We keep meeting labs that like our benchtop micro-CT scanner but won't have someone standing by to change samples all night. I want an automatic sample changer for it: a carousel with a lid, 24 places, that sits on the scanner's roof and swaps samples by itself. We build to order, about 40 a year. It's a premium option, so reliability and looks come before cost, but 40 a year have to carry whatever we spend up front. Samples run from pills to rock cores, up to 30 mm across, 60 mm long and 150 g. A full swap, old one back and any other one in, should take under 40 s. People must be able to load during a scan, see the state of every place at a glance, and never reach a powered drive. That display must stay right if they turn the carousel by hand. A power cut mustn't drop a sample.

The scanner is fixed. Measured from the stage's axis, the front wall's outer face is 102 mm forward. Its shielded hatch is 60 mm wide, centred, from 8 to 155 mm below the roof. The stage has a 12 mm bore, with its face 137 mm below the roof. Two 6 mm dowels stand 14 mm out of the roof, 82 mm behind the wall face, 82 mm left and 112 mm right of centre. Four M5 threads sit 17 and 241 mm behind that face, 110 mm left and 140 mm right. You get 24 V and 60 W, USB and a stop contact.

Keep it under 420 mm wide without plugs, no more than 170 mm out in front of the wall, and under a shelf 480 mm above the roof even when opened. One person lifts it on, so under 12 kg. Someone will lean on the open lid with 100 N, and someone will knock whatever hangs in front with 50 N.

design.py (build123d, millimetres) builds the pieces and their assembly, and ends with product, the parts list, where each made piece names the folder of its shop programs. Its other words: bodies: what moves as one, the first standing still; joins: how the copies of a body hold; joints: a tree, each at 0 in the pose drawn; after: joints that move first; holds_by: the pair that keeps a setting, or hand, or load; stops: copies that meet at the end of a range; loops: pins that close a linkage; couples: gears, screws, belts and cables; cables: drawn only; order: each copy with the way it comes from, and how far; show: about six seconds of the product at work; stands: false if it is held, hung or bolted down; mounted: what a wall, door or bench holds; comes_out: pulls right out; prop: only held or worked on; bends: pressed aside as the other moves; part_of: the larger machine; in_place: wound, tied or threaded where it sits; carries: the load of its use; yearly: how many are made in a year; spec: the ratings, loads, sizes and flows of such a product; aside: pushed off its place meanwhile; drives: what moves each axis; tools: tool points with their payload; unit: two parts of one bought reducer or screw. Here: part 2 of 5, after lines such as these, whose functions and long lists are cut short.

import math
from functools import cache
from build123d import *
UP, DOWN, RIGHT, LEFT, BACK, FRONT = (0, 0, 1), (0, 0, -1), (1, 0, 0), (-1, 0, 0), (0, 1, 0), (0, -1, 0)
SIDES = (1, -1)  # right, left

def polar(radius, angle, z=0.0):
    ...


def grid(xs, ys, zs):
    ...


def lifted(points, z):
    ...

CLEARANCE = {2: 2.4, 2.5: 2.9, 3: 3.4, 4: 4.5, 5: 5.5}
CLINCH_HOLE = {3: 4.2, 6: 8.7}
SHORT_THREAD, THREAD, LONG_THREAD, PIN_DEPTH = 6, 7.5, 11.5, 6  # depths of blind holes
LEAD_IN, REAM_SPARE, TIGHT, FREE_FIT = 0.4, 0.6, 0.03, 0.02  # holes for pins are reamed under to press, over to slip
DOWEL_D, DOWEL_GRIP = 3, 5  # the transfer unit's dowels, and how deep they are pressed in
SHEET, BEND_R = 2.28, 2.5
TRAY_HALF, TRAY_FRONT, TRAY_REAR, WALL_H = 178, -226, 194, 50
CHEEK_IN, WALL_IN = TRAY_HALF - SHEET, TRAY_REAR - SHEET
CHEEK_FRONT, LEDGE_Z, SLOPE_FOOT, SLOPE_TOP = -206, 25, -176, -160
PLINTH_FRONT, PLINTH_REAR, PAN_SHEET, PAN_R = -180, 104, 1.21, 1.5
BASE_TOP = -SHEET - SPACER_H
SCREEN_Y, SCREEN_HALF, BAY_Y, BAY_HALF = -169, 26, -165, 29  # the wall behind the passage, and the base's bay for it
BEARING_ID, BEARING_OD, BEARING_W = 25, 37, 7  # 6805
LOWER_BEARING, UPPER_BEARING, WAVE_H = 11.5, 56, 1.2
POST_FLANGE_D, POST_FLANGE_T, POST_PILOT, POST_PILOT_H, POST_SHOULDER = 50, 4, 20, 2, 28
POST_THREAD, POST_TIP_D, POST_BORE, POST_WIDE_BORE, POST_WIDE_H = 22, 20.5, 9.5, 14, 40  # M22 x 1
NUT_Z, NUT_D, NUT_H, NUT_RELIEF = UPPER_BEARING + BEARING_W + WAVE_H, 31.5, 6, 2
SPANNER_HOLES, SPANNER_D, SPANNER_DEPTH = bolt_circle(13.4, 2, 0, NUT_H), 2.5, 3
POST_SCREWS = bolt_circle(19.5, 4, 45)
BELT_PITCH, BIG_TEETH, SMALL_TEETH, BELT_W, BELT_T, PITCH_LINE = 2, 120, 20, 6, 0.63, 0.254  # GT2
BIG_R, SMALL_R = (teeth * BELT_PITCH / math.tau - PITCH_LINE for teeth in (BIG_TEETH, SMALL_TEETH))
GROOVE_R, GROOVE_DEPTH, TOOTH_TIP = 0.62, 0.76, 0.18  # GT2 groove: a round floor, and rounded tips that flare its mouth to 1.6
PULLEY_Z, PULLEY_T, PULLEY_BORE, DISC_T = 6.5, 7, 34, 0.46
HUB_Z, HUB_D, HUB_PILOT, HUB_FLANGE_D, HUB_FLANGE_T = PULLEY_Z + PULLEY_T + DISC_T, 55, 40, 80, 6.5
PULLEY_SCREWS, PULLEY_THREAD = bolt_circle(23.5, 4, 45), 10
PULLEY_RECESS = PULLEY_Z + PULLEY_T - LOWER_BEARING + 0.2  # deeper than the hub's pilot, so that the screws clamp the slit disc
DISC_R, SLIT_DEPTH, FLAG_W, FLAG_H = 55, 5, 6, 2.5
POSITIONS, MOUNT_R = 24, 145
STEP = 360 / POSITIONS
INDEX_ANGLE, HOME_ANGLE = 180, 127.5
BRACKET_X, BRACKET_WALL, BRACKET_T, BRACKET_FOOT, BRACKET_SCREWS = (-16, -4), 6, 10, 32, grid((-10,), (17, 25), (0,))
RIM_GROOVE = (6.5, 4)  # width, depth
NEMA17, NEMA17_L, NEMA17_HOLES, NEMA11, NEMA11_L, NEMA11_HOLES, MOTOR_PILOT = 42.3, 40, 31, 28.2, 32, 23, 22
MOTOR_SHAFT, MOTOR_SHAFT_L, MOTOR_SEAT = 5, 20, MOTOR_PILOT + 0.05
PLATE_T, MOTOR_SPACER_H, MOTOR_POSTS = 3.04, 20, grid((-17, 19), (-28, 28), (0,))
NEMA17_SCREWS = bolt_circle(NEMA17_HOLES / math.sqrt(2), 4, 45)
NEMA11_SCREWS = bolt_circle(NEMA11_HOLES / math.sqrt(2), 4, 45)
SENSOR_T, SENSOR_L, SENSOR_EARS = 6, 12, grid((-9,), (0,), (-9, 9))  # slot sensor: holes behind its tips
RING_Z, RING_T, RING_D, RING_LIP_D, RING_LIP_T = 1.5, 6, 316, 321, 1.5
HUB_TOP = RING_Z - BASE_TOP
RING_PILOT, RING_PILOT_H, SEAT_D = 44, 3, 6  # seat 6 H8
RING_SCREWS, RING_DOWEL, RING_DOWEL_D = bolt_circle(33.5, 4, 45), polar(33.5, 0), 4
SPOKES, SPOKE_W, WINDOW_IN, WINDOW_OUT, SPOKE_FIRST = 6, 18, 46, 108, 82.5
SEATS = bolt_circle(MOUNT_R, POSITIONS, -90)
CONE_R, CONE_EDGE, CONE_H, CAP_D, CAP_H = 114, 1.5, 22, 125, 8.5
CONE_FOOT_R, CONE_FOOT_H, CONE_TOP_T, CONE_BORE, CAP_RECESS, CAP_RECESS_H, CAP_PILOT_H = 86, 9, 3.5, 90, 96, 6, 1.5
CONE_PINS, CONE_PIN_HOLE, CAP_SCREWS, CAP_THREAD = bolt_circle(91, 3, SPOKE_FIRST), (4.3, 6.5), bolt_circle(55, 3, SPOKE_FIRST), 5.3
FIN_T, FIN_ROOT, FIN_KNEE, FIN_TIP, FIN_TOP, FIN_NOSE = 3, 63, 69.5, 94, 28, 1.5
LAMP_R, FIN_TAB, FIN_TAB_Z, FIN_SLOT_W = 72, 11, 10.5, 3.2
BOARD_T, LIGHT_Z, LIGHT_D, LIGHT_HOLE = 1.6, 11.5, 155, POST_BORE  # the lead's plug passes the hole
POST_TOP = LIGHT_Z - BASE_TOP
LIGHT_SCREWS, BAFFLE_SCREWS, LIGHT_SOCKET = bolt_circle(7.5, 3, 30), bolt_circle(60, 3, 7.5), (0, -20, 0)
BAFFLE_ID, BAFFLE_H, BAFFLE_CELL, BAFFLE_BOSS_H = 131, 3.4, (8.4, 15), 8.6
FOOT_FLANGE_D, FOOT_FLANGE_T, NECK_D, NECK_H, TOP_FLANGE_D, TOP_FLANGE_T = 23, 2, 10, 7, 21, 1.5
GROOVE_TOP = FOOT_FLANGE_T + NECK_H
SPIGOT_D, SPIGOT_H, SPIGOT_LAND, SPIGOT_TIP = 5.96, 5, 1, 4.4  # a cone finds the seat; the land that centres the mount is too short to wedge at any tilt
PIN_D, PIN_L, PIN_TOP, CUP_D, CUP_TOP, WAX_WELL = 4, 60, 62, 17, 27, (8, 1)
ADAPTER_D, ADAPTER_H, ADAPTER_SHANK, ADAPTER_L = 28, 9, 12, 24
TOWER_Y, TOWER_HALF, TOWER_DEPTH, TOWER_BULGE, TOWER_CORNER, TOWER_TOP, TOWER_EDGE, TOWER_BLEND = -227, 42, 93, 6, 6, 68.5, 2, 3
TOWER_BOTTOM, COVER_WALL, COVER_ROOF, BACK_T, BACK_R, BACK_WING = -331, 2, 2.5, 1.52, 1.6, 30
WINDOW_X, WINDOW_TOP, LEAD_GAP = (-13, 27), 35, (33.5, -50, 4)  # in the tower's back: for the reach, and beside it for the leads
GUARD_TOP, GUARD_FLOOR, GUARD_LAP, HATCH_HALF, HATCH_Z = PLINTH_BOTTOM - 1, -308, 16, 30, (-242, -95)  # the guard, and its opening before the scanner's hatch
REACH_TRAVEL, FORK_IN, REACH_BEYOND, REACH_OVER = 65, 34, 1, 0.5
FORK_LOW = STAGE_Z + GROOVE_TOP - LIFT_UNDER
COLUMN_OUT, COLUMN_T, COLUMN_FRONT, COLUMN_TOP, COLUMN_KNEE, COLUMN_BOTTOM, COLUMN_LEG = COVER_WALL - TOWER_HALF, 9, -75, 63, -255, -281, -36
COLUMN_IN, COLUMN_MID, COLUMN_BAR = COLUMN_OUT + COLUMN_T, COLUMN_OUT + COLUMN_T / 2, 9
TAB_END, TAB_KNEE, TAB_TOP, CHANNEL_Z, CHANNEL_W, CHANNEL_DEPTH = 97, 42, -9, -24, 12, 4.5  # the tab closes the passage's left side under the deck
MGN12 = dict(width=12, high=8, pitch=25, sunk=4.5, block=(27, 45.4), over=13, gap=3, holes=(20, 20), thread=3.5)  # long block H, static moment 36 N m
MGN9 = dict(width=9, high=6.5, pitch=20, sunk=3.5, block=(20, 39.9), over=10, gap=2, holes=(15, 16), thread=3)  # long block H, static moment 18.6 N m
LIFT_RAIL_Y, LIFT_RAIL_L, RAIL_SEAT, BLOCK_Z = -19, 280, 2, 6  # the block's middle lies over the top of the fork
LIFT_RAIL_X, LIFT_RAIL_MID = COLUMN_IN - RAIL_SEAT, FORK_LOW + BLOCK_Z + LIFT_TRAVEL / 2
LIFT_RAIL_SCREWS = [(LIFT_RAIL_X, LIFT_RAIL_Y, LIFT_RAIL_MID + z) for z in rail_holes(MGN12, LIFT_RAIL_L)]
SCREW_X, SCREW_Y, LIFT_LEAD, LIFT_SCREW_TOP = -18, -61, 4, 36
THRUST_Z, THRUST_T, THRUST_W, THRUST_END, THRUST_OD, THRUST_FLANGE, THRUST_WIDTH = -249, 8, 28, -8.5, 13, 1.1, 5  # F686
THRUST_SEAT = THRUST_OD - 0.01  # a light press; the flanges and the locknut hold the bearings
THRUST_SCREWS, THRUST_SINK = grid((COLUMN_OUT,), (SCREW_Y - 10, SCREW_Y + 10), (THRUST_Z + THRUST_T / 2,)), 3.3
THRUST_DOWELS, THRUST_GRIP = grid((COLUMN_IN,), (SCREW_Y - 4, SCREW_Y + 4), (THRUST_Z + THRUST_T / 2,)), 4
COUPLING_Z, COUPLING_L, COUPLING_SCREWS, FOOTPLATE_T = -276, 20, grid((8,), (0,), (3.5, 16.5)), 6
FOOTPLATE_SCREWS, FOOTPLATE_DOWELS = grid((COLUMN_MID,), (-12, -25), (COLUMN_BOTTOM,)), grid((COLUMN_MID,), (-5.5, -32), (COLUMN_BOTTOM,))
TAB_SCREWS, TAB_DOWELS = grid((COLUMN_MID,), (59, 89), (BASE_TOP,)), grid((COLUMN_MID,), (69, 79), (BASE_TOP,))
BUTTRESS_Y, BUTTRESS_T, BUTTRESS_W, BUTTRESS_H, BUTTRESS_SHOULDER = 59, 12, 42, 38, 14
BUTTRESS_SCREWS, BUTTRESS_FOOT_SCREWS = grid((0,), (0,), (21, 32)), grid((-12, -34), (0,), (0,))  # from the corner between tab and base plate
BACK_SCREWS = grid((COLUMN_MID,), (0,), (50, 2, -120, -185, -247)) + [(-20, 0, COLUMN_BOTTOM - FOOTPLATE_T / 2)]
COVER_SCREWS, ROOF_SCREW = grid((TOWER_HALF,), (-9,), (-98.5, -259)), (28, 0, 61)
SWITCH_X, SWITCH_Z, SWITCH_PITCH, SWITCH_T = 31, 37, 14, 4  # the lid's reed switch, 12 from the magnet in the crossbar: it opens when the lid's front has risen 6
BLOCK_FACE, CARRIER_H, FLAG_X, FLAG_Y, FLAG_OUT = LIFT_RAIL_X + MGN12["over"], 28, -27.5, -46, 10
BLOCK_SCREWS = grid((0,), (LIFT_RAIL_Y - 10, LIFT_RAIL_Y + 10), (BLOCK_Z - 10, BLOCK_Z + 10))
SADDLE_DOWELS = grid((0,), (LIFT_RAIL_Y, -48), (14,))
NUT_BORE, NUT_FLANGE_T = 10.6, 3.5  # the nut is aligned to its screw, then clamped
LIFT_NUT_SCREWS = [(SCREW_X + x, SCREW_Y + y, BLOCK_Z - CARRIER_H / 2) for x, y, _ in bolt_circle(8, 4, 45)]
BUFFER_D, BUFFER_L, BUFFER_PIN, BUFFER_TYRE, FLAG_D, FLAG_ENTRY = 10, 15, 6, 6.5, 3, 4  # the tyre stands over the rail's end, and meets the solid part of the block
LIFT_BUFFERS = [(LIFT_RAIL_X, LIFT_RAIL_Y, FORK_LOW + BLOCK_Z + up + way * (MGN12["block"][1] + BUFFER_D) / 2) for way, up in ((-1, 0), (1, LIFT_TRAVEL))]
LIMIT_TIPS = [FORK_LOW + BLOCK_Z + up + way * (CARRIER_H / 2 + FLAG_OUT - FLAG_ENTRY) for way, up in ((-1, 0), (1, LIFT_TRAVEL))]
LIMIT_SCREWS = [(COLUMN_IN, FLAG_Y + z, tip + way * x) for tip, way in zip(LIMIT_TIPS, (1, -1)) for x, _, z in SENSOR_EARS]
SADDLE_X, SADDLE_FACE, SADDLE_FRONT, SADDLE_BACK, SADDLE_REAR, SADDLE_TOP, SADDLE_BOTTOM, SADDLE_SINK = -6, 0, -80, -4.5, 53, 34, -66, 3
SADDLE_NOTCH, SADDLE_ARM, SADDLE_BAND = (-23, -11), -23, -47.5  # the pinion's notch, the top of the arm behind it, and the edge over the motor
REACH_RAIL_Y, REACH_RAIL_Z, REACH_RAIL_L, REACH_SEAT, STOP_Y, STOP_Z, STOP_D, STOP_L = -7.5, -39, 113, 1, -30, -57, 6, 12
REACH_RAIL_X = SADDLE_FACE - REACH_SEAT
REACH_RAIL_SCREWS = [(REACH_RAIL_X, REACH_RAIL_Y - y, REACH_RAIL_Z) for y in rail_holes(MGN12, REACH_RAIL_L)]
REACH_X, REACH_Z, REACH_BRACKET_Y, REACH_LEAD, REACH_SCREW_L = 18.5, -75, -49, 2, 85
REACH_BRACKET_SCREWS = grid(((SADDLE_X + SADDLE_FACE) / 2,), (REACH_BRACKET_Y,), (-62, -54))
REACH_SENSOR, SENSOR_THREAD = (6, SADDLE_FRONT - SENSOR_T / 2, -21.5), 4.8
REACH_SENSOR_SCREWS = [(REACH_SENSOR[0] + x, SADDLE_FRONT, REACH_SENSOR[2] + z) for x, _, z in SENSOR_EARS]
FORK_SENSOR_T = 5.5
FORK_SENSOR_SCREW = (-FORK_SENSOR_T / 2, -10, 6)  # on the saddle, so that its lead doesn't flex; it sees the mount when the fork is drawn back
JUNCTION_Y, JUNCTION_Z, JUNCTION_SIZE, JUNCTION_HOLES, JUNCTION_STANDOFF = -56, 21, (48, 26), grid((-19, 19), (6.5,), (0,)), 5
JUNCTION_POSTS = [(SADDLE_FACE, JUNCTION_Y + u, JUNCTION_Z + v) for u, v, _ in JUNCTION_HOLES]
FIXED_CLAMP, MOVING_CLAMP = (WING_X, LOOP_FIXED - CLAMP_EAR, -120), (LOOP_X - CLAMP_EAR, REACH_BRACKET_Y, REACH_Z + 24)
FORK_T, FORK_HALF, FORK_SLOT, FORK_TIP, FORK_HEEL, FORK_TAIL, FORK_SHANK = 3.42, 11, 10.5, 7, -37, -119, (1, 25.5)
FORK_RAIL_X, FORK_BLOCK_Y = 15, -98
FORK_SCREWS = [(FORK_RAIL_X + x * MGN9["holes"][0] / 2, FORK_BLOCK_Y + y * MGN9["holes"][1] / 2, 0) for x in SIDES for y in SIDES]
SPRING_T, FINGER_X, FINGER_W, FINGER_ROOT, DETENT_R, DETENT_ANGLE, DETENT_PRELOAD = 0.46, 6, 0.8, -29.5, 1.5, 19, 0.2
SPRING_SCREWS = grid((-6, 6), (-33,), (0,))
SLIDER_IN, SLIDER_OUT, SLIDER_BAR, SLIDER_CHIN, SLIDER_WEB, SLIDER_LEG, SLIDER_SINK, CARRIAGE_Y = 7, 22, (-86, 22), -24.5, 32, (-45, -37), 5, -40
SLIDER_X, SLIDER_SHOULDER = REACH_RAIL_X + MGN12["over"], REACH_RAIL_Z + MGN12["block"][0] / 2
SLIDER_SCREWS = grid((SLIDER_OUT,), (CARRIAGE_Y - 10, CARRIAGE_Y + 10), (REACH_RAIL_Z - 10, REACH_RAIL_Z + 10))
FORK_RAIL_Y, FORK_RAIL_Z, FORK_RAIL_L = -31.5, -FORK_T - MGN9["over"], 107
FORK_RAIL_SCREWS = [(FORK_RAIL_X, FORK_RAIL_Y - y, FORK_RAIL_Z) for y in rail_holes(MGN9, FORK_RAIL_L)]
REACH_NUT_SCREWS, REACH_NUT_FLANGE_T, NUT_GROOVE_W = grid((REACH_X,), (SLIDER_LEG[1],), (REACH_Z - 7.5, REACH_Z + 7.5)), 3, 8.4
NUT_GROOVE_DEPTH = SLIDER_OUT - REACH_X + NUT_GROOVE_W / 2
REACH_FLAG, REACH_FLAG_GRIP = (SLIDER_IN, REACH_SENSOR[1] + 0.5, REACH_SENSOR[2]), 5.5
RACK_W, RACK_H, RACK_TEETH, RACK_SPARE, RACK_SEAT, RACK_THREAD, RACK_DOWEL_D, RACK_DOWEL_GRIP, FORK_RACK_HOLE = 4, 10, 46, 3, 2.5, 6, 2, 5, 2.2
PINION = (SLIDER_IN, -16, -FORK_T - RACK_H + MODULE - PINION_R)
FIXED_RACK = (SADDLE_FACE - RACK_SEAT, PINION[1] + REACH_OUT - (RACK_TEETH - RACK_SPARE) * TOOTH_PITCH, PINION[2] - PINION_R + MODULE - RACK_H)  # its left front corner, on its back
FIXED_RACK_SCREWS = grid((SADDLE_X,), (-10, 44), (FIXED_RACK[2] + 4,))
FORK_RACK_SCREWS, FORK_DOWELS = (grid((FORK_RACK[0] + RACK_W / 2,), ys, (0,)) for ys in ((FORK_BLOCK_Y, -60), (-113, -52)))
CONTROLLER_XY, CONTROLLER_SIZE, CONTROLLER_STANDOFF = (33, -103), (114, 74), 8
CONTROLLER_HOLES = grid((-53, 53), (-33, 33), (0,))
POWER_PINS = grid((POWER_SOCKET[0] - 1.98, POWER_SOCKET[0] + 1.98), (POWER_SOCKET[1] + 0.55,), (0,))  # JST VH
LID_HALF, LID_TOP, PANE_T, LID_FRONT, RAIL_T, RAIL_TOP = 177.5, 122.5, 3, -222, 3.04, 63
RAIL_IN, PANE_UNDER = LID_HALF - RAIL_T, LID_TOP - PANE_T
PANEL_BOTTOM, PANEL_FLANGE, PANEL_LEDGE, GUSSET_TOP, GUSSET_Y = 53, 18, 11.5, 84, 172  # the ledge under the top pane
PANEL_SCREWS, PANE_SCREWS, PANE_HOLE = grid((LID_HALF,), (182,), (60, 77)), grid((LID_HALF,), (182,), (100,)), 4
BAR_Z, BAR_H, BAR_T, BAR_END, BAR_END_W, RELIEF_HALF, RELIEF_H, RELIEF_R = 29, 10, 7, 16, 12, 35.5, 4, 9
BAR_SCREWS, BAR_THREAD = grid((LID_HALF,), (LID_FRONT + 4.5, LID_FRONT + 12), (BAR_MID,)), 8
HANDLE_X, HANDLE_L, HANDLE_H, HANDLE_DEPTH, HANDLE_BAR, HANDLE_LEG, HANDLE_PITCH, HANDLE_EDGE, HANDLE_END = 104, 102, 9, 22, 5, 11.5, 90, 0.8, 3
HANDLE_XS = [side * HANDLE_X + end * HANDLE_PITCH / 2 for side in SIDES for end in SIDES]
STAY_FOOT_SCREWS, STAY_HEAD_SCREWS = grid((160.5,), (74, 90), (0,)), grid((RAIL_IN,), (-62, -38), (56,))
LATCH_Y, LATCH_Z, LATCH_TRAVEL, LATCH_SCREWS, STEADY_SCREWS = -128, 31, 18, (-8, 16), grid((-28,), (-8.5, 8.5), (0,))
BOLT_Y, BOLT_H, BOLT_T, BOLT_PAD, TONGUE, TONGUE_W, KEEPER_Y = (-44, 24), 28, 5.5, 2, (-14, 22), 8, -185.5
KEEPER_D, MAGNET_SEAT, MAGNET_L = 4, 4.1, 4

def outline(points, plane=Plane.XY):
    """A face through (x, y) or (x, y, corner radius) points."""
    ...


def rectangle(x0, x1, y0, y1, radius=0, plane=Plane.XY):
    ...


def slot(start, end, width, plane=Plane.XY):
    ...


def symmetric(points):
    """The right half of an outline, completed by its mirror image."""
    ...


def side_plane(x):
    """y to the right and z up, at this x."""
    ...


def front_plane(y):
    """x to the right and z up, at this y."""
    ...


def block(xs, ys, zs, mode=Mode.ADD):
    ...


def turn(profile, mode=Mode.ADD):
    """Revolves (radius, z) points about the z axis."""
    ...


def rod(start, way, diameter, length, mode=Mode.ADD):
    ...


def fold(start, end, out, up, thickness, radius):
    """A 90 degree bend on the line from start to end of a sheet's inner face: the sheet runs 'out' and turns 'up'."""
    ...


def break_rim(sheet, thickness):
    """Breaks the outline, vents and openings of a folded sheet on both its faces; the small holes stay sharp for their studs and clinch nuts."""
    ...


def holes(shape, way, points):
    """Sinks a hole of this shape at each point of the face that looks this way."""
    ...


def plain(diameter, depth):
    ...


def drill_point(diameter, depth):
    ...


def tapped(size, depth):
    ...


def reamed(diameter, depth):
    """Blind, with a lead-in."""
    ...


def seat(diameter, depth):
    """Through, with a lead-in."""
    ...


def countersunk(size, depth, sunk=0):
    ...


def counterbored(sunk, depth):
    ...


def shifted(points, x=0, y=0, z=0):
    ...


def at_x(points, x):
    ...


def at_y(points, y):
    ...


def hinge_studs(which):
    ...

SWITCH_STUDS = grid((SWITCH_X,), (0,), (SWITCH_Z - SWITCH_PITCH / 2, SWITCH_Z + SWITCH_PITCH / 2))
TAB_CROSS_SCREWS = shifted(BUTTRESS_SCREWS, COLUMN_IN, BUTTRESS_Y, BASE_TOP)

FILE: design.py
def make_post():
    """The fixed, hollow axle; the light board's lead runs through it."""
    c, journal, thread_end = LEAD_IN, BEARING_ID / 2, NUT_Z + NUT_H + 2
    with BuildPart() as post:
        turn([(POST_WIDE_BORE / 2, -POST_PILOT_H), (POST_PILOT / 2 - 0.02 - c, -POST_PILOT_H), (POST_PILOT / 2 - 0.02, c - POST_PILOT_H), (POST_PILOT / 2 - 0.02, 0),
              (POST_FLANGE_D / 2, 0), (POST_FLANGE_D / 2, POST_FLANGE_T - c), (POST_FLANGE_D / 2 - c, POST_FLANGE_T), (POST_SHOULDER / 2, POST_FLANGE_T), (POST_SHOULDER / 2, LOWER_BEARING),
              (journal, LOWER_BEARING), (journal, NUT_Z - c), (journal - c, NUT_Z), (POST_TIP_D / 2, NUT_Z), (POST_TIP_D / 2, NUT_Z + NUT_RELIEF), (POST_THREAD / 2, NUT_Z + NUT_RELIEF),
              (POST_THREAD / 2, thread_end), (POST_TIP_D / 2, thread_end + 0.75), (POST_TIP_D / 2, POST_TOP), (POST_BORE / 2, POST_TOP),
              (POST_BORE / 2, POST_WIDE_H + 0.3 * (POST_WIDE_BORE - POST_BORE)), (POST_WIDE_BORE / 2, POST_WIDE_H)])
        holes(plain(4, POST_FLANGE_T), DOWN, POST_SCREWS)
        holes(tapped(3, SHORT_THREAD), UP, lifted(LIGHT_SCREWS, POST_TOP))
    return post.part


def make_locknut():
    """M22 x 1; it seats on the post's shoulder and so sets the wave spring's preload."""
    c = LEAD_IN
    with BuildPart() as nut:
        turn([(POST_THREAD / 2, 0), (NUT_D / 2, 0), (NUT_D / 2, NUT_H - c), (NUT_D / 2 - c, NUT_H), (POST_THREAD / 2, NUT_H)])
        holes([(SPANNER_D / 2, 0)] + drill_point(SPANNER_D, SPANNER_DEPTH), UP, SPANNER_HOLES)
    return nut.part


def make_hub():
    """Both bearings go in from below, up to the lip, by which the hub rests on them; the pulley keeps them in."""
    c, lip, flange, top = LEAD_IN, UPPER_BEARING + BEARING_W, HUB_TOP - HUB_FLANGE_T, HUB_TOP + RING_PILOT_H
    lower, upper = HUB_PILOT / 2 - 0.02, RING_PILOT / 2 - 0.02
    with BuildPart() as hub:
        turn([(BEARING_OD / 2 + c, LOWER_BEARING), (lower - c, LOWER_BEARING), (lower, LOWER_BEARING + c), (lower, HUB_Z), (HUB_D / 2, HUB_Z), (HUB_D / 2, flange, 2), (HUB_FLANGE_D / 2, flange),
              (HUB_FLANGE_D / 2, HUB_TOP - c), (HUB_FLANGE_D / 2 - c, HUB_TOP), (upper, HUB_TOP), (upper, top - c), (upper - c, top), (PULLEY_BORE / 2, top), (PULLEY_BORE / 2, lip),
              (BEARING_OD / 2, lip), (BEARING_OD / 2, LOWER_BEARING + c)])
        holes(tapped(3, PULLEY_THREAD), DOWN, lifted(PULLEY_SCREWS, HUB_Z))
        holes(plain(4, HUB_FLANGE_T), UP, lifted(RING_SCREWS, HUB_TOP))
        holes(seat(RING_DOWEL_D - TIGHT, HUB_FLANGE_T), UP, lifted([RING_DOWEL], HUB_TOP))
    return hub.part


def spacer_sleeve(bore, outside, length):
    inner, outer, c = bore / 2, outside / 2, LEAD_IN
    with BuildPart() as spacer:
        turn([(inner, 0), (outer - c, 0), (outer, c), (outer, length - c), (outer - c, length), (inner + c, length), (inner, length - c)])
    return spacer.part


def make_outer_spacer():
    return spacer_sleeve(33, BEARING_OD - 0.2, UPPER_BEARING - LOWER_BEARING - BEARING_W)


def make_inner_spacer():
    """Pushes both bearings onto the post; it is shorter than the outer one, so that the wave spring sets the preload."""
    return spacer_sleeve(BEARING_ID + 0.2, POST_SHOULDER + 0.4, UPPER_BEARING - LOWER_BEARING - BEARING_W - 0.3)


def toothed(radius, teeth):
    with BuildSketch() as wheel:
        Circle(radius)
        with PolarLocations(radius - GROOVE_DEPTH + GROOVE_R, teeth):
            Circle(GROOVE_R, mode=Mode.SUBTRACT)
        fillet(wheel.vertices(), TOOTH_TIP)
    return wheel.sketch


def make_large_pulley():
    with BuildPart() as pulley:
        extrude(toothed(BIG_R, BIG_TEETH), PULLEY_T)
        holes(seat(HUB_PILOT, PULLEY_RECESS), UP, [(0, 0, PULLEY_T)])
        holes(plain(PULLEY_BORE, PULLEY_T), DOWN, [(0, 0, 0)])
        holes(countersunk(3, PULLEY_T), DOWN, PULLEY_SCREWS)
    return pulley.part


def make_slit_disc():
    """A slit for each position, as wide as the tooth beside it, and a flag for home; it is also the belt's upper flange."""
    slit = outline([polar(radius, way * STEP / 4)[:2] for radius, way in ((DISC_R - SLIT_DEPTH, -1), (DISC_R + 1, -1), (DISC_R + 1, 1), (DISC_R - SLIT_DEPTH, 1))])
    with BuildPart() as disc:
        with BuildSketch():
            Circle(DISC_R)
            with PolarLocations(DISC_R, 1, HOME_ANGLE):
                Rectangle(2 * FLAG_H, FLAG_W)
            with PolarLocations(0, POSITIONS):
                add(slit, mode=Mode.SUBTRACT)
            Circle(HUB_PILOT / 2 + 0.15, mode=Mode.SUBTRACT)
        extrude(amount=DISC_T)
        holes(plain(CLEARANCE[3], DISC_T), DOWN, PULLEY_SCREWS)
    return disc.part


DISC_MID = HUB_Z - DISC_T / 2
BRACKET_THREADS = shifted(SENSOR_EARS, y=SENSOR_T / 2, z=DISC_MID)


def rim_groove():
    """Lets the disc's rim and flag pass the bracket."""
    return slot((-3, DISC_MID), (SENSOR_T / 2 + BRACKET_WALL + 1, DISC_MID), RIM_GROOVE[0], side_plane(BRACKET_X[1]))


def trim_slot():
    (x, first, _), (_, last, _) = BRACKET_SCREWS
    return slot((x, first - 1.5), (x, last + 1.5), CLEARANCE[3] + 0.1)


def make_sensor_bracket():
    """The slot in its foot trims the sensor along the disc's rim."""
    (far, near), face, top = BRACKET_X, SENSOR_T / 2, DISC_MID + 13
    heel = face + BRACKET_WALL
    with BuildPart() as bracket:
        extrude(outline([(face, 0), (BRACKET_FOOT, 0), (BRACKET_FOOT, BRACKET_T, 1), (heel, BRACKET_T, 3.3), (heel, top, 1), (face, top)], side_plane(far)), near - far, dir=RIGHT)
        extrude(rim_groove(), RIM_GROOVE[1], dir=LEFT, mode=Mode.SUBTRACT)
        extrude(trim_slot(), BRACKET_T, dir=UP, mode=Mode.SUBTRACT)
        holes(tapped(3, SENSOR_THREAD), FRONT, BRACKET_THREADS[:1])
        holes(plain(3, BRACKET_WALL), FRONT, BRACKET_THREADS[1:])
    return bracket.part


def make_carousel_motor_plate():
    """Its slots let the motor shift to tension the belt."""
    with BuildPart() as plate:
        extrude(rectangle(-24, 27, -34, 34, 3), PLATE_T, dir=UP)
        for x, y, _ in MOTOR_POSTS:
            extrude(slot((x - 2, y), (x + 2, y), CLEARANCE[3]), PLATE_T, dir=UP, mode=Mode.SUBTRACT)
        holes(plain(MOTOR_PILOT + 0.3, PLATE_T), DOWN, [(0, 0, 0)])
        holes(plain(CLEARANCE[3], PLATE_T), DOWN, NEMA17_SCREWS)
    return plate.part


# ---------------------------------------------------------------- carousel, lights and mounts

def ring_windows():
    with BuildSketch() as windows:
        Circle(WINDOW_OUT)
        Circle(WINDOW_IN, mode=Mode.SUBTRACT)
        with PolarLocations(WINDOW_OUT / 2, SPOKES, SPOKE_FIRST):
            Rectangle(WINDOW_OUT + 2, SPOKE_W, mode=Mode.SUBTRACT)
        fillet(windows.vertices(), 8)
    return windows.sketch


def make_ring():
    with BuildPart() as ring:
        turn([(0, 0), (RING_LIP_D / 2, 0), (RING_LIP_D / 2, RING_LIP_T), (RING_D / 2, RING_LIP_T), (RING_D / 2, RING_T - LEAD_IN), (RING_D / 2 - LEAD_IN, RING_T), (0, RING_T)])
        extrude(ring_windows(), RING_T, mode=Mode.SUBTRACT)
        holes(seat(SEAT_D, RING_T), UP, lifted(SEATS, RING_T))
        holes(seat(RING_PILOT, RING_T), DOWN, [(0, 0, 0)])
        holes(countersunk(4, RING_T), UP, lifted(RING_SCREWS, RING_T))
        holes(seat(RING_DOWEL_D + FREE_FIT, RING_T), DOWN, [RING_DOWEL])
        holes(seat(RING_DOWEL_D - TIGHT, RING_T), UP, lifted(CONE_PINS, RING_T))
    return ring.part


def cone_z(radius):
    return CONE_EDGE + (CONE_H - CONE_EDGE) * (CONE_R - radius) / (CONE_R - CAP_D / 2)


def fin_slots():
    with BuildSketch() as slots:
        with PolarLocations(LAMP_R, POSITIONS):
            SlotCenterToCenter(FIN_TAB, FIN_SLOT_W)
    return slots.sketch


def make_diffuser():
    """The white cone; each fin's tab goes through it to the lamps. It lies on three pins of the ring and lifts off with the cap, which frees the lamps and the ring's screws from above."""
    under, pilot = CONE_H - CONE_TOP_T, CAP_RECESS / 2 - 0.1
    with BuildPart() as cone:
        turn([(CONE_FOOT_R, 0), (CONE_R, 0), (CONE_R, CONE_EDGE), (CAP_D / 2, CONE_H), (pilot, CONE_H), (pilot, CONE_H + CAP_PILOT_H), (CONE_BORE / 2, CONE_H + CAP_PILOT_H),
              (CONE_BORE / 2, under), (CAP_D / 2, under), (CONE_FOOT_R, CONE_FOOT_H)])
        extrude(fin_slots(), CONE_H, mode=Mode.SUBTRACT)
        holes([(CONE_PIN_HOLE[0] / 2 + LEAD_IN, 0), (CONE_PIN_HOLE[0] / 2, -LEAD_IN)] + drill_point(*CONE_PIN_HOLE), DOWN, CONE_PINS)
        holes(plain(CLEARANCE[3], CONE_TOP_T), DOWN, lifted(CAP_SCREWS, under))
    return cone.part


def make_light_fin():
    """x is the radius and y the height over the ring."""
    near, far = LAMP_R - FIN_TAB / 2, LAMP_R + FIN_TAB / 2
    with BuildPart() as fin:
        extrude(outline([(FIN_ROOT, cone_z(FIN_ROOT)), (near, cone_z(near)), (near, FIN_TAB_Z), (far, FIN_TAB_Z), (far, cone_z(far)), (FIN_TIP, cone_z(FIN_TIP)),
                         (FIN_TIP, cone_z(FIN_TIP) + FIN_NOSE), (FIN_KNEE, FIN_TOP, 2), (FIN_ROOT, FIN_TOP)]), FIN_T, dir=UP)
    return fin.part


def make_centre_cap():
    c = LEAD_IN
    with BuildPart() as cap:
        turn([(0, CAP_RECESS_H), (CAP_RECESS / 2, CAP_RECESS_H), (CAP_RECESS / 2, c), (CAP_RECESS / 2 + c, 0), (CAP_D / 2, 0), (CAP_D / 2, CAP_H - c), (CAP_D / 2 - c, CAP_H), (0, CAP_H)])
        holes(tapped(3, CAP_THREAD), DOWN, CAP_SCREWS)
    return cap.part


def make_baffle():
    """A cell round each lamp keeps its colour to one fin"""
    with BuildPart() as baffle:
        with BuildSketch():
            Circle(LIGHT_D / 2 + 0.5)
            Circle(BAFFLE_ID / 2, mode=Mode.SUBTRACT)
            with PolarLocations(LAMP_R - 0.2, POSITIONS):
                Rectangle(*BAFFLE_CELL, mode=Mode.SUBTRACT)
            with PolarLocations(BAFFLE_SCREWS[0][0] / math.cos(math.radians(STEP / 2)) + 3, len(BAFFLE_SCREWS), STEP / 2):
                Rectangle(7, 6)
        extrude(amount=BAFFLE_H)
        for point in BAFFLE_SCREWS:
            rod(point, UP, 7.5, BAFFLE_BOSS_H)
        holes(plain(2.3, BAFFLE_BOSS_H), DOWN, BAFFLE_SCREWS)
    return baffle.part


def mount_foot():
    """Spigot, lower flange, neck and upper flange, which all mounts share; z = 0 is the seat's face."""
    c, spigot, tip, low, high, top = LEAD_IN, SPIGOT_D / 2, SPIGOT_TIP / 2, FOOT_FLANGE_D / 2, TOP_FLANGE_D / 2, GROOVE_TOP + TOP_FLANGE_T
    return [(0, -SPIGOT_H), (tip - c, -SPIGOT_H), (tip, c - SPIGOT_H), (spigot, -SPIGOT_LAND), (spigot, 0), (low - c, 0), (low, c), (low, FOOT_FLANGE_T), (NECK_D / 2, FOOT_FLANGE_T),
            (NECK_D / 2, GROOVE_TOP), (high, GROOVE_TOP), (high, top - c), (high - c, top)]


def make_pin_mount():
    top = GROOVE_TOP + TOP_FLANGE_T
    with BuildPart() as mount:
        turn(mount_foot() + [(0, top)])
        holes(reamed(PIN_D - TIGHT, top - PIN_TOP + PIN_L), UP, [(0, 0, top)])
    return mount.part


def make_cup_mount():
    with BuildPart() as mount:
        turn(mount_foot() + [(CUP_D / 2, GROOVE_TOP + TOP_FLANGE_T), (CUP_D / 2, CUP_TOP - LEAD_IN), (CUP_D / 2 - LEAD_IN, CUP_TOP), (0, CUP_TOP)])
        holes(plain(*WAX_WELL), UP, [(0, 0, CUP_TOP)])  # holds the wax
    return mount.part


def make_stage_adapter():
    """Repeats the ring's seat in the scanner's rotating stage"""
    c, shank, rim = LEAD_IN, ADAPTER_SHANK / 2, ADAPTER_D / 2
    with BuildPart() as adapter:
        turn([(0, -ADAPTER_L), (shank - c, -ADAPTER_L), (shank, c - ADAPTER_L), (shank, -ADAPTER_H), (rim - c, -ADAPTER_H), (rim, c - ADAPTER_H), (rim, -c), (rim - c, 0), (0, 0)])
        holes(reamed(SEAT_D, SPIGOT_H + 1), UP, [(0, 0, 0)])
    return adapter.part


# ---------------------------------------------------------------- transfer unit

def tower_plan(inset, z):
    """The cover's section: straight sides and a bowed front."""
    half, shoulder = TOWER_HALF - inset, TOWER_BULGE - TOWER_DEPTH + inset
    with BuildSketch(Plane.XY.offset(z)) as plan:
        with BuildLine():
            Polyline((-half, shoulder), (-half, 0), (half, 0), (half, shoulder))
            ThreePointArc((half, shoulder), (0, inset - TOWER_DEPTH), (-half, shoulder))
        make_face()
        fillet(plan.vertices().group_by(Axis.Y)[0], TOWER_CORNER - inset)
    return plan.sketch


def make_transfer_cover():
    roof, (x, _, z) = TOWER_TOP - COVER_ROOF, ROOF_SCREW
    with BuildPart() as cover:
        extrude(tower_plan(0, TOWER_BOTTOM), TOWER_TOP - TOWER_BOTTOM, dir=UP)
        chamfer(cover.edges().group_by(Axis.Z)[-1].filter_by_position(Axis.Y, -TOWER_DEPTH - 1, -1), TOWER_EDGE)  # lies on the printer's bed, so a chamfer for the round
        fillet(cover.edges().group_by(Axis.Z)[-3], TOWER_BLEND)
        extrude(tower_plan(COVER_WALL, TOWER_BOTTOM), roof - TOWER_BOTTOM, dir=UP, mode=Mode.SUBTRACT)
        block((x - 5, x + 5), (-BACK_T - 9, -BACK_T), (z - 4.5, roof))
        holes(plain(4, 7), BACK, [(x, -BACK_T, z)])
        holes(plain(CLEARANCE[3], COVER_WALL), RIGHT, COVER_SCREWS)
        holes(plain(CLEARANCE[3], COVER_WALL), LEFT, at_x(COVER_SCREWS, -TOWER_HALF))
    return cover.part


def make_tower_back():
    """Closes the cover behind and below; the reach slide runs in its window"""
    bend, inner, sill = BACK_T + BACK_R, TOWER_HALF - COVER_WALL, FORK_LOW + REACH_Z - 17
    left, edge, floor, top, gap = 0.3 - inner, inner - bend, TOWER_BOTTOM + bend, TOWER_TOP - COVER_ROOF - 0.3, COLUMN_IN + 0.5
    (near, far), (lead_x, low, high) = WINDOW_X, LEAD_GAP
    with BuildPart() as back:
        extrude(outline([(left, floor), (edge - 2, floor), (edge - 2, floor + 2), (edge, floor + 2), (edge, top), (left, top), (left, TAB_TOP + 5), (gap, TAB_TOP + 5, 1),
                         (gap, BASE_TOP - 5, 1), (left, BASE_TOP - 5)], front_plane(0)), BACK_T, dir=FRONT)
        window = [(near, sill, 3), (far, sill, 3), (far, low), (lead_x, low, 3), (lead_x, high, 3), (far, high), (far, WINDOW_TOP, 3), (near, WINDOW_TOP, 3)]
        extrude(outline(window, front_plane(0)), BACK_T, dir=FRONT, mode=Mode.SUBTRACT)
        fold((edge, -BACK_T, floor + 2), (edge, -BACK_T, top), RIGHT, FRONT, BACK_T, BACK_R)
        extrude(outline([(-bend, floor + 2), (-bend, top), (-BACK_WING, top, 3), (-BACK_WING, floor + 2, 3)], side_plane(inner)), BACK_T, dir=LEFT)
        fold((left, -BACK_T, floor), (edge - 2, -BACK_T, floor), DOWN, FRONT, BACK_T, BACK_R)
        shoulder = TOWER_BULGE - TOWER_DEPTH + COVER_WALL + 0.5
        extrude(outline([(left, -bend), (edge - 2, -bend), (edge - 2, shoulder, 4), (0, shoulder - TOWER_BULGE, 100), (left, shoulder, 5)], Plane.XY.offset(TOWER_BOTTOM)), BACK_T, dir=UP)
        holes(plain(CLEARANCE[3], BACK_T), BACK, BACK_SCREWS + [ROOF_SCREW])
        holes(plain(CLINCH_HOLE[3], BACK_T), RIGHT, at_x(COVER_SCREWS, inner))
        holes(plain(3, BACK_T), BACK, SWITCH_STUDS)
        holes(plain(3, BACK_T), LEFT, [FIXED_CLAMP])
    return back.part


def make_shaft_guard(deburred=True):
    """Closes the passage below the plinth at its sides, floor and rear; its only opening lies against the scanner's hatch"""
    bend, relief, face = PAN_SHEET + PAN_R, 2, SCREEN_Y - TOWER_Y
    side, low, root = TOWER_HALF - PAN_R, GUARD_FLOOR + bend, face - PAN_R
    with BuildPart() as guard:
        extrude(outline(symmetric([(side - relief, low), (side - relief, low + relief), (side, low + relief), (side, GUARD_TOP)]), front_plane(face)), PAN_SHEET, dir=BACK)
        extrude(rectangle(-HATCH_HALF, HATCH_HALF, *HATCH_Z, 4, front_plane(face)), PAN_SHEET, dir=BACK, mode=Mode.SUBTRACT)
        skirt = [(root, low + relief), (root, GUARD_TOP), (-GUARD_LAP, GUARD_TOP, 3), (-GUARD_LAP, GUARD_FLOOR, 3), (root - 3, GUARD_FLOOR)]
        for way in SIDES:
            fold((way * side, face, low + relief), (way * side, face, GUARD_TOP), (way, 0, 0), FRONT, PAN_SHEET, PAN_R)
            extrude(outline(skirt, side_plane(way * TOWER_HALF)), PAN_SHEET, dir=(way, 0, 0))
            holes(plain(CLEARANCE[3], PAN_SHEET), (way, 0, 0), at_x(COVER_SCREWS, way * (TOWER_HALF + PAN_SHEET)))
        fold((relief - side, face, low), (side - relief, face, low), DOWN, FRONT, PAN_SHEET, PAN_R)
        extrude(outline(symmetric([(side - relief, root), (TOWER_HALF - 0.5, root - 3), (TOWER_HALF - 0.5, 0.5)]), Plane.XY.offset(GUARD_FLOOR)), PAN_SHEET, dir=UP)
        if deburred:
            break_rim(guard, PAN_SHEET)
    return guard.part


def lift_rail_groove():
    groove, low, top = MGN12["width"] / 2 + 0.05, LIFT_BUFFERS[0][2] - BUFFER_D, COLUMN_TOP + 5
    return rectangle(LIFT_RAIL_Y - groove, LIFT_RAIL_Y + groove, low, top, 4.5, side_plane(LIFT_RAIL_X))


def lead_channel():
    """For the limit sensors' leads."""
    return slot((FLAG_Y, CHANNEL_Z), (12, CHANNEL_Z), CHANNEL_W, side_plane(COLUMN_OUT))


def make_column():
    """Carries the lift rail against the wall of its groove; the tab stands on the base plate"""
    rear = -BACK_T
    with BuildPart() as column:
        extrude(outline([(rear, COLUMN_TOP), (COLUMN_FRONT, COLUMN_TOP, 2), (COLUMN_FRONT, COLUMN_KNEE, 2), (COLUMN_LEG, COLUMN_KNEE, 5), (COLUMN_LEG, COLUMN_BOTTOM), (rear, COLUMN_BOTTOM),
                         (rear, BASE_TOP, 4), (TAB_END, BASE_TOP), (TAB_END, BASE_TOP + 20, 4), (TAB_KNEE, TAB_TOP, 4), (rear, TAB_TOP, 4)], side_plane(COLUMN_OUT)), COLUMN_T, dir=RIGHT)
        extrude(rectangle(COLUMN_FRONT + COLUMN_BAR, LIFT_RAIL_Y - 14, LIMIT_TIPS[0] - 3.5, LIMIT_TIPS[1] + 3.5, 6, side_plane(COLUMN_OUT)), COLUMN_T, dir=RIGHT, mode=Mode.SUBTRACT)
        extrude(lift_rail_groove(), RAIL_SEAT, dir=RIGHT, mode=Mode.SUBTRACT)
        extrude(lead_channel(), CHANNEL_DEPTH, dir=RIGHT, mode=Mode.SUBTRACT)
        holes(plain(3, COLUMN_T), LEFT, at_x(LIFT_RAIL_SCREWS + LIFT_BUFFERS + LIMIT_SCREWS + COVER_SCREWS, COLUMN_OUT))
        holes(counterbored(THRUST_SINK, COLUMN_T), LEFT, THRUST_SCREWS)
        holes(seat(DOWEL_D + FREE_FIT, COLUMN_T), RIGHT, THRUST_DOWELS)
        holes(plain(CLEARANCE[4], COLUMN_T), RIGHT, TAB_CROSS_SCREWS)
        holes(tapped(3, THREAD), BACK, at_y(BACK_SCREWS[:-1], rear))
        holes(tapped(4, LONG_THREAD), DOWN, FOOTPLATE_SCREWS + TAB_SCREWS)
        holes(reamed(DOWEL_D + FREE_FIT, PIN_DEPTH), DOWN, TAB_DOWELS + FOOTPLATE_DOWELS)
    return column.part


def make_buttress():
    """A square in the corner between the column's tab and the base plate: it holds the lift upright and takes a knock from the side"""
    with BuildPart() as buttress:
        extrude(outline([(0, 0), (0, BUTTRESS_H), (-BUTTRESS_SHOULDER, BUTTRESS_H, 3), (-BUTTRESS_W, BUTTRESS_SHOULDER, 3), (-BUTTRESS_W, 0)], Plane.XZ), BUTTRESS_T / 2, both=True)
        holes(tapped(4, LONG_THREAD), RIGHT, BUTTRESS_SCREWS)
        holes(tapped(4, LONG_THREAD), DOWN, BUTTRESS_FOOT_SCREWS)
    return buttress.part

def make_lift_motor_plate():
    """z = 0 lies against the column's foot"""
    right, front = SCREW_X + NEMA17 / 2, SCREW_Y - NEMA17 / 2
    with BuildPart() as plate:
        extrude(outline([(COLUMN_OUT, -BACK_T), (COLUMN_OUT, front, 5), (right, front, 4), (right, -BACK_T, 2)]), FOOTPLATE_T, dir=DOWN)
        holes(seat(MOTOR_SEAT, FOOTPLATE_T), DOWN, [(SCREW_X, SCREW_Y, -FOOTPLATE_T)])
        holes(plain(CLEARANCE[3], FOOTPLATE_T), UP, shifted(NEMA17_SCREWS, SCREW_X, SCREW_Y))
        holes(plain(CLEARANCE[4], FOOTPLATE_T), UP, lifted(FOOTPLATE_SCREWS, 0))
        holes(seat(DOWEL_D - TIGHT, FOOTPLATE_T), UP, lifted(FOOTPLATE_DOWELS, 0))
        holes(tapped(3, THREAD), BACK, [(BACK_SCREWS[-1][0], -BACK_T, -FOOTPLATE_T / 2)])
    return plate.part


THRUST_THREADS, THRUST_PINS = (shifted(at_x(points, COLUMN_IN), -SCREW_X, -SCREW_Y, -THRUST_Z) for points in (THRUST_SCREWS, THRUST_DOWELS))


def make_bearing_block():
    """A flanged bearing goes in from each side and takes the lift screw's thrust"""
    near, far, half = COLUMN_IN - SCREW_X, THRUST_END - SCREW_X, THRUST_W / 2
    with BuildPart() as housing:
        extrude(outline([(near, -half), (far, -half, 6), (far, half, 6), (near, half)]), THRUST_T, dir=UP)
        holes(seat(THRUST_SEAT, THRUST_T), UP, [(0, 0, THRUST_T)])
        holes(tapped(3, THREAD), LEFT, THRUST_THREADS)
        holes(reamed(DOWEL_D - TIGHT, THRUST_GRIP), LEFT, THRUST_PINS)
    return housing.part


CARRIER_LOW, CARRIER_HIGH, CARRIER_SHOULDER = BLOCK_Z - CARRIER_H / 2, BLOCK_Z + CARRIER_H / 2, LIFT_RAIL_Y - MGN12["block"][0] / 2


def make_carrier():
    """Joins the lift's guide block and nut. Its shoulder lies against the block's datum side, and two dowels locate the saddle"""
    cheek, rear, front = COLUMN_IN + 0.7, LIFT_RAIL_Y + 14, SCREW_Y - 12
    with BuildPart() as carrier:
        extrude(outline([(SADDLE_X, rear), (BLOCK_FACE, rear), (BLOCK_FACE, CARRIER_SHOULDER), (cheek, CARRIER_SHOULDER, 1), (cheek, front, 4), (SADDLE_X, front, 4)], Plane.XY.offset(CARRIER_LOW)), CARRIER_H, dir=UP)
        holes(seat(NUT_BORE, CARRIER_H), DOWN, [(SCREW_X, SCREW_Y, CARRIER_LOW)])
        holes(tapped(3, THREAD), DOWN, LIFT_NUT_SCREWS)
        holes(reamed(FLAG_D - TIGHT, PIN_DEPTH), DOWN, [(FLAG_X, FLAG_Y, CARRIER_LOW)])
        holes(reamed(FLAG_D - TIGHT, PIN_DEPTH), UP, [(FLAG_X, FLAG_Y, CARRIER_HIGH)])
        holes(plain(CLEARANCE[3], SADDLE_X - BLOCK_FACE), RIGHT, at_x(BLOCK_SCREWS, SADDLE_X))
        holes(reamed(DOWEL_D - TIGHT, DOWEL_GRIP), RIGHT, at_x(SADDLE_DOWELS, SADDLE_X))
    return carrier.part


def reach_rail_groove():
    groove = MGN12["width"] / 2 + 0.05
    return rectangle(REACH_RAIL_Y - REACH_RAIL_L / 2 - 5, SADDLE_REAR + 5, REACH_RAIL_Z - groove, REACH_RAIL_Z + groove, 4, side_plane(REACH_RAIL_X))


def rack_rebate():
    x, y, z = FIXED_RACK
    return rectangle(y - 5, SADDLE_REAR + 5, z, SADDLE_ARM + 5, 4, side_plane(x))


def sensor_groove():
    x, y, z = FORK_SENSOR_SCREW
    return slot((y - 15, z), (y + 9, z), FORK_SENSOR_T + 0.1, side_plane(x))


def make_saddle():
    """Carries the reach's motor, and on its arm the lower rail and the fixed rack; the slider's buffer runs in its slot"""
    thick, (notch_y, notch_z), heel = SADDLE_FACE - SADDLE_X, SADDLE_NOTCH, STOP_Y + REACH_TRAVEL + 8
    with BuildPart() as saddle:
        extrude(outline([(SADDLE_REAR, SADDLE_BAND, 2), (SADDLE_REAR, SADDLE_ARM, 1), (notch_y, SADDLE_ARM, 3), (notch_y, notch_z, 3), (SADDLE_BACK, notch_z, 2), (SADDLE_BACK, SADDLE_TOP, 3),
                         (SADDLE_FRONT, SADDLE_TOP, 3), (SADDLE_FRONT, SADDLE_BAND, 2), (REACH_BRACKET_Y, SADDLE_BAND, 1.7), (REACH_BRACKET_Y, SADDLE_BOTTOM), (heel, SADDLE_BOTTOM, 6)],
                        side_plane(SADDLE_X)), thick, dir=RIGHT)
        for pocket in (reach_rail_groove(), rack_rebate(), sensor_groove()):
            extrude(pocket, thick, dir=RIGHT, mode=Mode.SUBTRACT)
        extrude(slot((STOP_Y + 0.5, STOP_Z), (STOP_Y + REACH_TRAVEL - 0.5, STOP_Z), STOP_D + 1, side_plane(SADDLE_X)), thick, dir=RIGHT, mode=Mode.SUBTRACT)
        holes(counterbored(SADDLE_SINK, thick), RIGHT, at_x(BLOCK_SCREWS, SADDLE_FACE))
        holes(seat(DOWEL_D + FREE_FIT, thick), LEFT, at_x(SADDLE_DOWELS, SADDLE_X))
        holes(plain(2, thick), RIGHT, [FORK_SENSOR_SCREW])
        holes(plain(3, thick), LEFT, at_x(REACH_RAIL_SCREWS + JUNCTION_POSTS, SADDLE_X))
        holes(plain(CLEARANCE[2.5], thick), LEFT, FIXED_RACK_SCREWS)
        holes(tapped(3, SHORT_THREAD), FRONT, REACH_BRACKET_SCREWS)
        holes(tapped(3, SENSOR_THREAD), FRONT, REACH_SENSOR_SCREWS)
    return saddle.part


def make_reach_motor_plate():
    """x to the right and y up from the motor's axis. One ear lies on the saddle, the other carries the cable's clamp, and the rest passes beside the lift's motor"""
    screws = [(x - REACH_X, z - REACH_Z, 0) for x, _, z in REACH_BRACKET_SCREWS + [MOVING_CLAMP]]
    (lug, low, _), (_, high, _), (x, y, _) = screws
    half, near, ear, rim = 16, -NEMA11 / 2 - 0.2, 5, 4.5
    with BuildPart() as plate:
        extrude(outline([(near, -half, 2), (half, -half, 2), (half, y + ear, 3), (x - ear, y + ear, 3), (x - ear, half, 1), (near + 2, half, 1), (lug + 4, high, 1), (lug + 4, high + rim, 2),
                         (lug - ear, high + rim, 2), (lug - ear, low - rim, 2), (near, low - rim, 1)]), PLATE_T, dir=UP)
        holes(plain(MOTOR_PILOT + 0.3, PLATE_T), DOWN, [(0, 0, 0)])
        holes(plain(CLEARANCE[2.5], PLATE_T), DOWN, NEMA11_SCREWS)
        holes(plain(CLEARANCE[3], PLATE_T), DOWN, screws)
    return plate.part


SLIDER_BUFFER, SLIDER_TOP, SLIDER_BELLY = (SLIDER_IN, STOP_Y, STOP_Z), FORK_RAIL_Z + REACH_SEAT, REACH_RAIL_Z - 16


def nut_groove():
    return slot((SLIDER_LEG[0] - 2, REACH_Z), (SLIDER_LEG[1] + 2, REACH_Z), NUT_GROOVE_W, side_plane(SLIDER_OUT))


def block_seat():
    return rectangle(CARRIAGE_Y - SLIDER_WEB / 2 - 8, CARRIAGE_Y + SLIDER_WEB / 2 + 8, SLIDER_SHOULDER - MGN12["block"][0] - 0.5, SLIDER_SHOULDER, 5, side_plane(SLIDER_X))


def fork_rail_groove():
    groove = MGN9["width"] / 2 + 0.05
    return rectangle(FORK_RAIL_X - groove, FORK_RAIL_X + groove, SLIDER_BAR[0] - 5, SLIDER_BAR[1] + 5, 4, Plane.XY.offset(FORK_RAIL_Z))


def slider_plan():
    (front, rear), (shin, calf), (near, far) = SLIDER_BAR, SLIDER_LEG, (CARRIAGE_Y - SLIDER_WEB / 2, CARRIAGE_Y + SLIDER_WEB / 2)
    tail, toe = STOP_Z - 4, REACH_Z - 11.5
    return outline([(front, SLIDER_TOP), (front, SLIDER_CHIN, 1), (near, SLIDER_CHIN, 4.5), (near, SLIDER_BELLY, 1), (shin, SLIDER_BELLY, 2.5), (shin, toe, 1), (calf, toe, 1), (calf, tail, 2.5),
                    (far, tail, 2), (far, SLIDER_CHIN, 4.5), (rear, SLIDER_CHIN, 2), (rear, SLIDER_TOP)], side_plane(SLIDER_IN))


def make_slider():
    """The telescope's middle stage. Its shoulder lies against the datum side of the lower guide block, the fork's rail lies in its groove, and the nut goes into its leg from the side"""
    (shin, calf), thick = SLIDER_LEG, SLIDER_OUT - SLIDER_IN
    with BuildPart() as slider:
        extrude(slider_plan(), thick, dir=RIGHT)
        extrude(block_seat(), SLIDER_X - SLIDER_IN, dir=LEFT, mode=Mode.SUBTRACT)
        holes(counterbored(SLIDER_SINK, thick), RIGHT, SLIDER_SCREWS)
        holes(plain(3, thick), LEFT, [SLIDER_BUFFER])
        holes(tapped(3, SHORT_THREAD), LEFT, [PINION])
        holes(reamed(FLAG_D - TIGHT, REACH_FLAG_GRIP), LEFT, [REACH_FLAG])
        extrude(fork_rail_groove(), REACH_SEAT, dir=UP, mode=Mode.SUBTRACT)
        holes(tapped(3, SHORT_THREAD), UP, FORK_RAIL_SCREWS)
        extrude(nut_groove(), NUT_GROOVE_DEPTH, dir=LEFT, mode=Mode.SUBTRACT)
        holes(plain(2.5, calf - shin), BACK, REACH_NUT_SCREWS)
    return slider.part


def make_fork():
    """Its slot takes a mount's neck. Its rack is dowelled under it, and lies against the datum side of its guide block"""
    mouth, (left, right) = FORK_SLOT / 2, FORK_SHANK
    with BuildPart() as fork:
        extrude(outline([(mouth, -NECK_D / 2, mouth), (mouth, FORK_TIP - 3), (mouth + 2, FORK_TIP), (FORK_HALF, FORK_TIP, 1.5), (FORK_HALF, -12, 6), (right, FORK_HEEL, 6), (right, FORK_TAIL, 3),
                         (left, FORK_TAIL, 1), (left, FORK_HEEL, 1), (-FORK_HALF, FORK_HEEL, 2),
                         (-FORK_HALF, FORK_TIP, 1.5), (-mouth - 2, FORK_TIP), (-mouth, FORK_TIP - 3), (-mouth, -NECK_D / 2, mouth)]), FORK_T, dir=DOWN)
        for diameter, points in ((CLEARANCE[3], FORK_SCREWS), (FORK_RACK_HOLE, FORK_RACK_SCREWS), (2, SPRING_SCREWS)):
            holes(plain(diameter, FORK_T), UP, points)
        holes(seat(RACK_DOWEL_D + FREE_FIT, FORK_T), DOWN, lifted(FORK_DOWELS, -FORK_T))
    return fork.part


def make_fork_spring():
    """Two light fingers whose noses close behind the mount's neck and keep it from walking out"""
    x, y, _ = polar(NECK_D / 2 + DETENT_R - DETENT_PRELOAD, DETENT_ANGLE)
    with BuildPart() as spring:
        with BuildSketch():
            add(outline(symmetric([(FORK_HALF - 1, FORK_HEEL, 1), (FORK_HALF - 1, FINGER_ROOT, 1), (FINGER_X + FINGER_W, FINGER_ROOT, 1), (FINGER_X + FINGER_W, y), (FINGER_X, y), (FINGER_X, FINGER_ROOT, 1.5)])))
            with Locations((x, y), (-x, y)):
                Circle(DETENT_R)
        extrude(amount=SPRING_T, dir=DOWN)
        holes(plain(CLEARANCE[2], SPRING_T), UP, SPRING_SCREWS)
    return spring.part


# ---------------------------------------------------------------- boards

def make_controller():
    with BuildPart() as board:
        with BuildSketch():
            Rectangle(*CONTROLLER_SIZE)
        extrude(amount=BOARD_T)
        holes(plain(3.2, BOARD_T), DOWN, CONTROLLER_HOLES)
        holes(plain(1.7, BOARD_T), DOWN, POWER_PINS)
    return board.part


def make_junction_board():
    with BuildPart() as board:
        with BuildSketch():
            Rectangle(*JUNCTION_SIZE)
        extrude(amount=BOARD_T)
        holes(plain(3.2, BOARD_T), DOWN, JUNCTION_HOLES)
    return board.part


def make_light_board():
    with BuildPart() as board:
        turn([(LIGHT_HOLE / 2, 0), (LIGHT_D / 2, 0), (LIGHT_D / 2, BOARD_T), (LIGHT_HOLE / 2, BOARD_T)])
        holes(plain(3.2, BOARD_T), DOWN, LIGHT_SCREWS + BAFFLE_SCREWS)
    return board.part


# ---------------------------------------------------------------- lid

def make_lid_panel():
    """The lid's black rear; the rails and the side panes are screwed to its flanges, and the top pane lies on its ledge."""
    bend, relief, gap = SHEET + BEND_R, 1.2, 0.3
    side, top, root, tip, lip = RAIL_IN - bend, PANE_UNDER - bend, WALL_IN - BEND_R, TRAY_REAR - PANEL_FLANGE, TRAY_REAR - PANEL_LEDGE
    with BuildPart() as panel:
        extrude(rectangle(-side, side, PANEL_BOTTOM, top, plane=front_plane(WALL_IN)), SHEET, dir=BACK)
        fold((-side, WALL_IN, top), (side, WALL_IN, top), UP, FRONT, SHEET, BEND_R)
        extrude(outline(symmetric([(side, root), (RAIL_IN - gap, root - BEND_R), (RAIL_IN - gap, lip, 1)]), Plane.XY.offset(PANE_UNDER)), SHEET, dir=DOWN)
        for way in SIDES:
            fold((way * side, WALL_IN, PANEL_BOTTOM), (way * side, WALL_IN, top - relief), (way, 0, 0), FRONT, SHEET, BEND_R)
            flange = [(root, PANEL_BOTTOM), (root, top - relief), (root - BEND_R, top + BEND_R - gap), (tip, top + BEND_R - gap, 2), (tip, PANEL_BOTTOM, 2)]
            extrude(outline(flange, side_plane(way * RAIL_IN)), SHEET, dir=(-way, 0, 0))
            holes(plain(CLINCH_HOLE[3], SHEET), (way, 0, 0), at_x(PANEL_SCREWS + PANE_SCREWS, way * RAIL_IN))
        holes(plain(3, SHEET), FRONT, hinge_studs("lid"))
    return panel.part


def flat(points):
    """Points on the lid's side, as they lie on the flat piece."""
    return [(y, z, 0) for _, y, z in points]


KEEPER, MAGNET = (LID_HALF, KEEPER_Y, LATCH_Z), (SWITCH_X, BAR_T / 2, BAR_H)


def make_lid_rail():
    """Lies on the cheek, and follows its slope down to the crossbar; x runs rearward, y up."""
    lobe = LEDGE_Z + 1
    with BuildPart() as rail:
        extrude(outline([(LID_FRONT, BAR_Z), (KEEPER_Y - 10, BAR_Z), (KEEPER_Y - 6, lobe), (SLOPE_FOOT - 1.5, lobe, 2), (SLOPE_TOP - 2, WALL_H), (TRAY_REAR - 1, WALL_H, 1), (TRAY_REAR - 1, GUSSET_TOP, 1),
                         (GUSSET_Y, GUSSET_TOP, 2), (GUSSET_Y, RAIL_TOP, 2), (LID_FRONT, RAIL_TOP)]), RAIL_T, dir=UP)
        for diameter, points in ((CLEARANCE[3], PANEL_SCREWS + BAR_SCREWS), (CLINCH_HOLE[3], STAY_HEAD_SCREWS), (KEEPER_D - TIGHT, [KEEPER])):
            holes(plain(diameter, RAIL_T), DOWN, flat(points))
    return rail.part


BAR_THREADS = shifted(BAR_SCREWS, y=-LID_FRONT, z=-BAR_Z)


def crossbar_relief():
    run = math.sqrt(RELIEF_R ** 2 - (RELIEF_R - RELIEF_H) ** 2)
    return slot((run - RELIEF_HALF, RELIEF_H - RELIEF_R), (RELIEF_HALF - run, RELIEF_H - RELIEF_R), 2 * RELIEF_R, front_plane(0))


def make_crossbar():
    """Its relief lets the fork pass under it; y = 0 is its front face."""
    neck = RAIL_IN - BAR_END_W
    with BuildPart() as bar:
        extrude(outline(symmetric([(RAIL_IN, 0), (RAIL_IN, BAR_END), (neck, BAR_END), (neck, BAR_T, 8)])), BAR_H, dir=UP)
        extrude(crossbar_relief(), BAR_T, dir=BACK, mode=Mode.SUBTRACT)
        holes(plain(CLEARANCE[4], BAR_T), FRONT, grid(HANDLE_XS, (0,), (BAR_H / 2,)))
        holes(plain(MAGNET_SEAT, MAGNET_L), UP, [MAGNET])
        for way in SIDES:
            holes(tapped(3, BAR_THREAD), (way, 0, 0), at_x(BAR_THREADS, way * RAIL_IN))
    return bar.part


HANDLE_THREADS = grid((-HANDLE_PITCH / 2, HANDLE_PITCH / 2), (0,), (HANDLE_H / 2,))


def handle_plan():
    half = HANDLE_L / 2
    return outline(symmetric([(half, -HANDLE_DEPTH, 3), (half, 0), (half - HANDLE_LEG, 0), (half - HANDLE_LEG - 1.5, HANDLE_BAR - HANDLE_DEPTH, 3.5)]))


def make_handle():
    half = HANDLE_L / 2
    with BuildPart() as handle:
        extrude(handle_plan(), HANDLE_H, dir=UP)
        edges = handle.edges().group_by(Axis.Z)
        chamfer(edges[0] + edges[-1], HANDLE_EDGE)
        extrude(rectangle(-half, half, 0, HANDLE_H, HANDLE_END, Plane.XZ), HANDLE_DEPTH, mode=Mode.INTERSECT)
        holes(tapped(4, LONG_THREAD), BACK, HANDLE_THREADS)
    return handle.part


def make_top_pane():
    with BuildPart() as pane:
        block((-LID_HALF, LID_HALF), (LID_FRONT, TRAY_REAR), (0, PANE_T))
    return pane.part
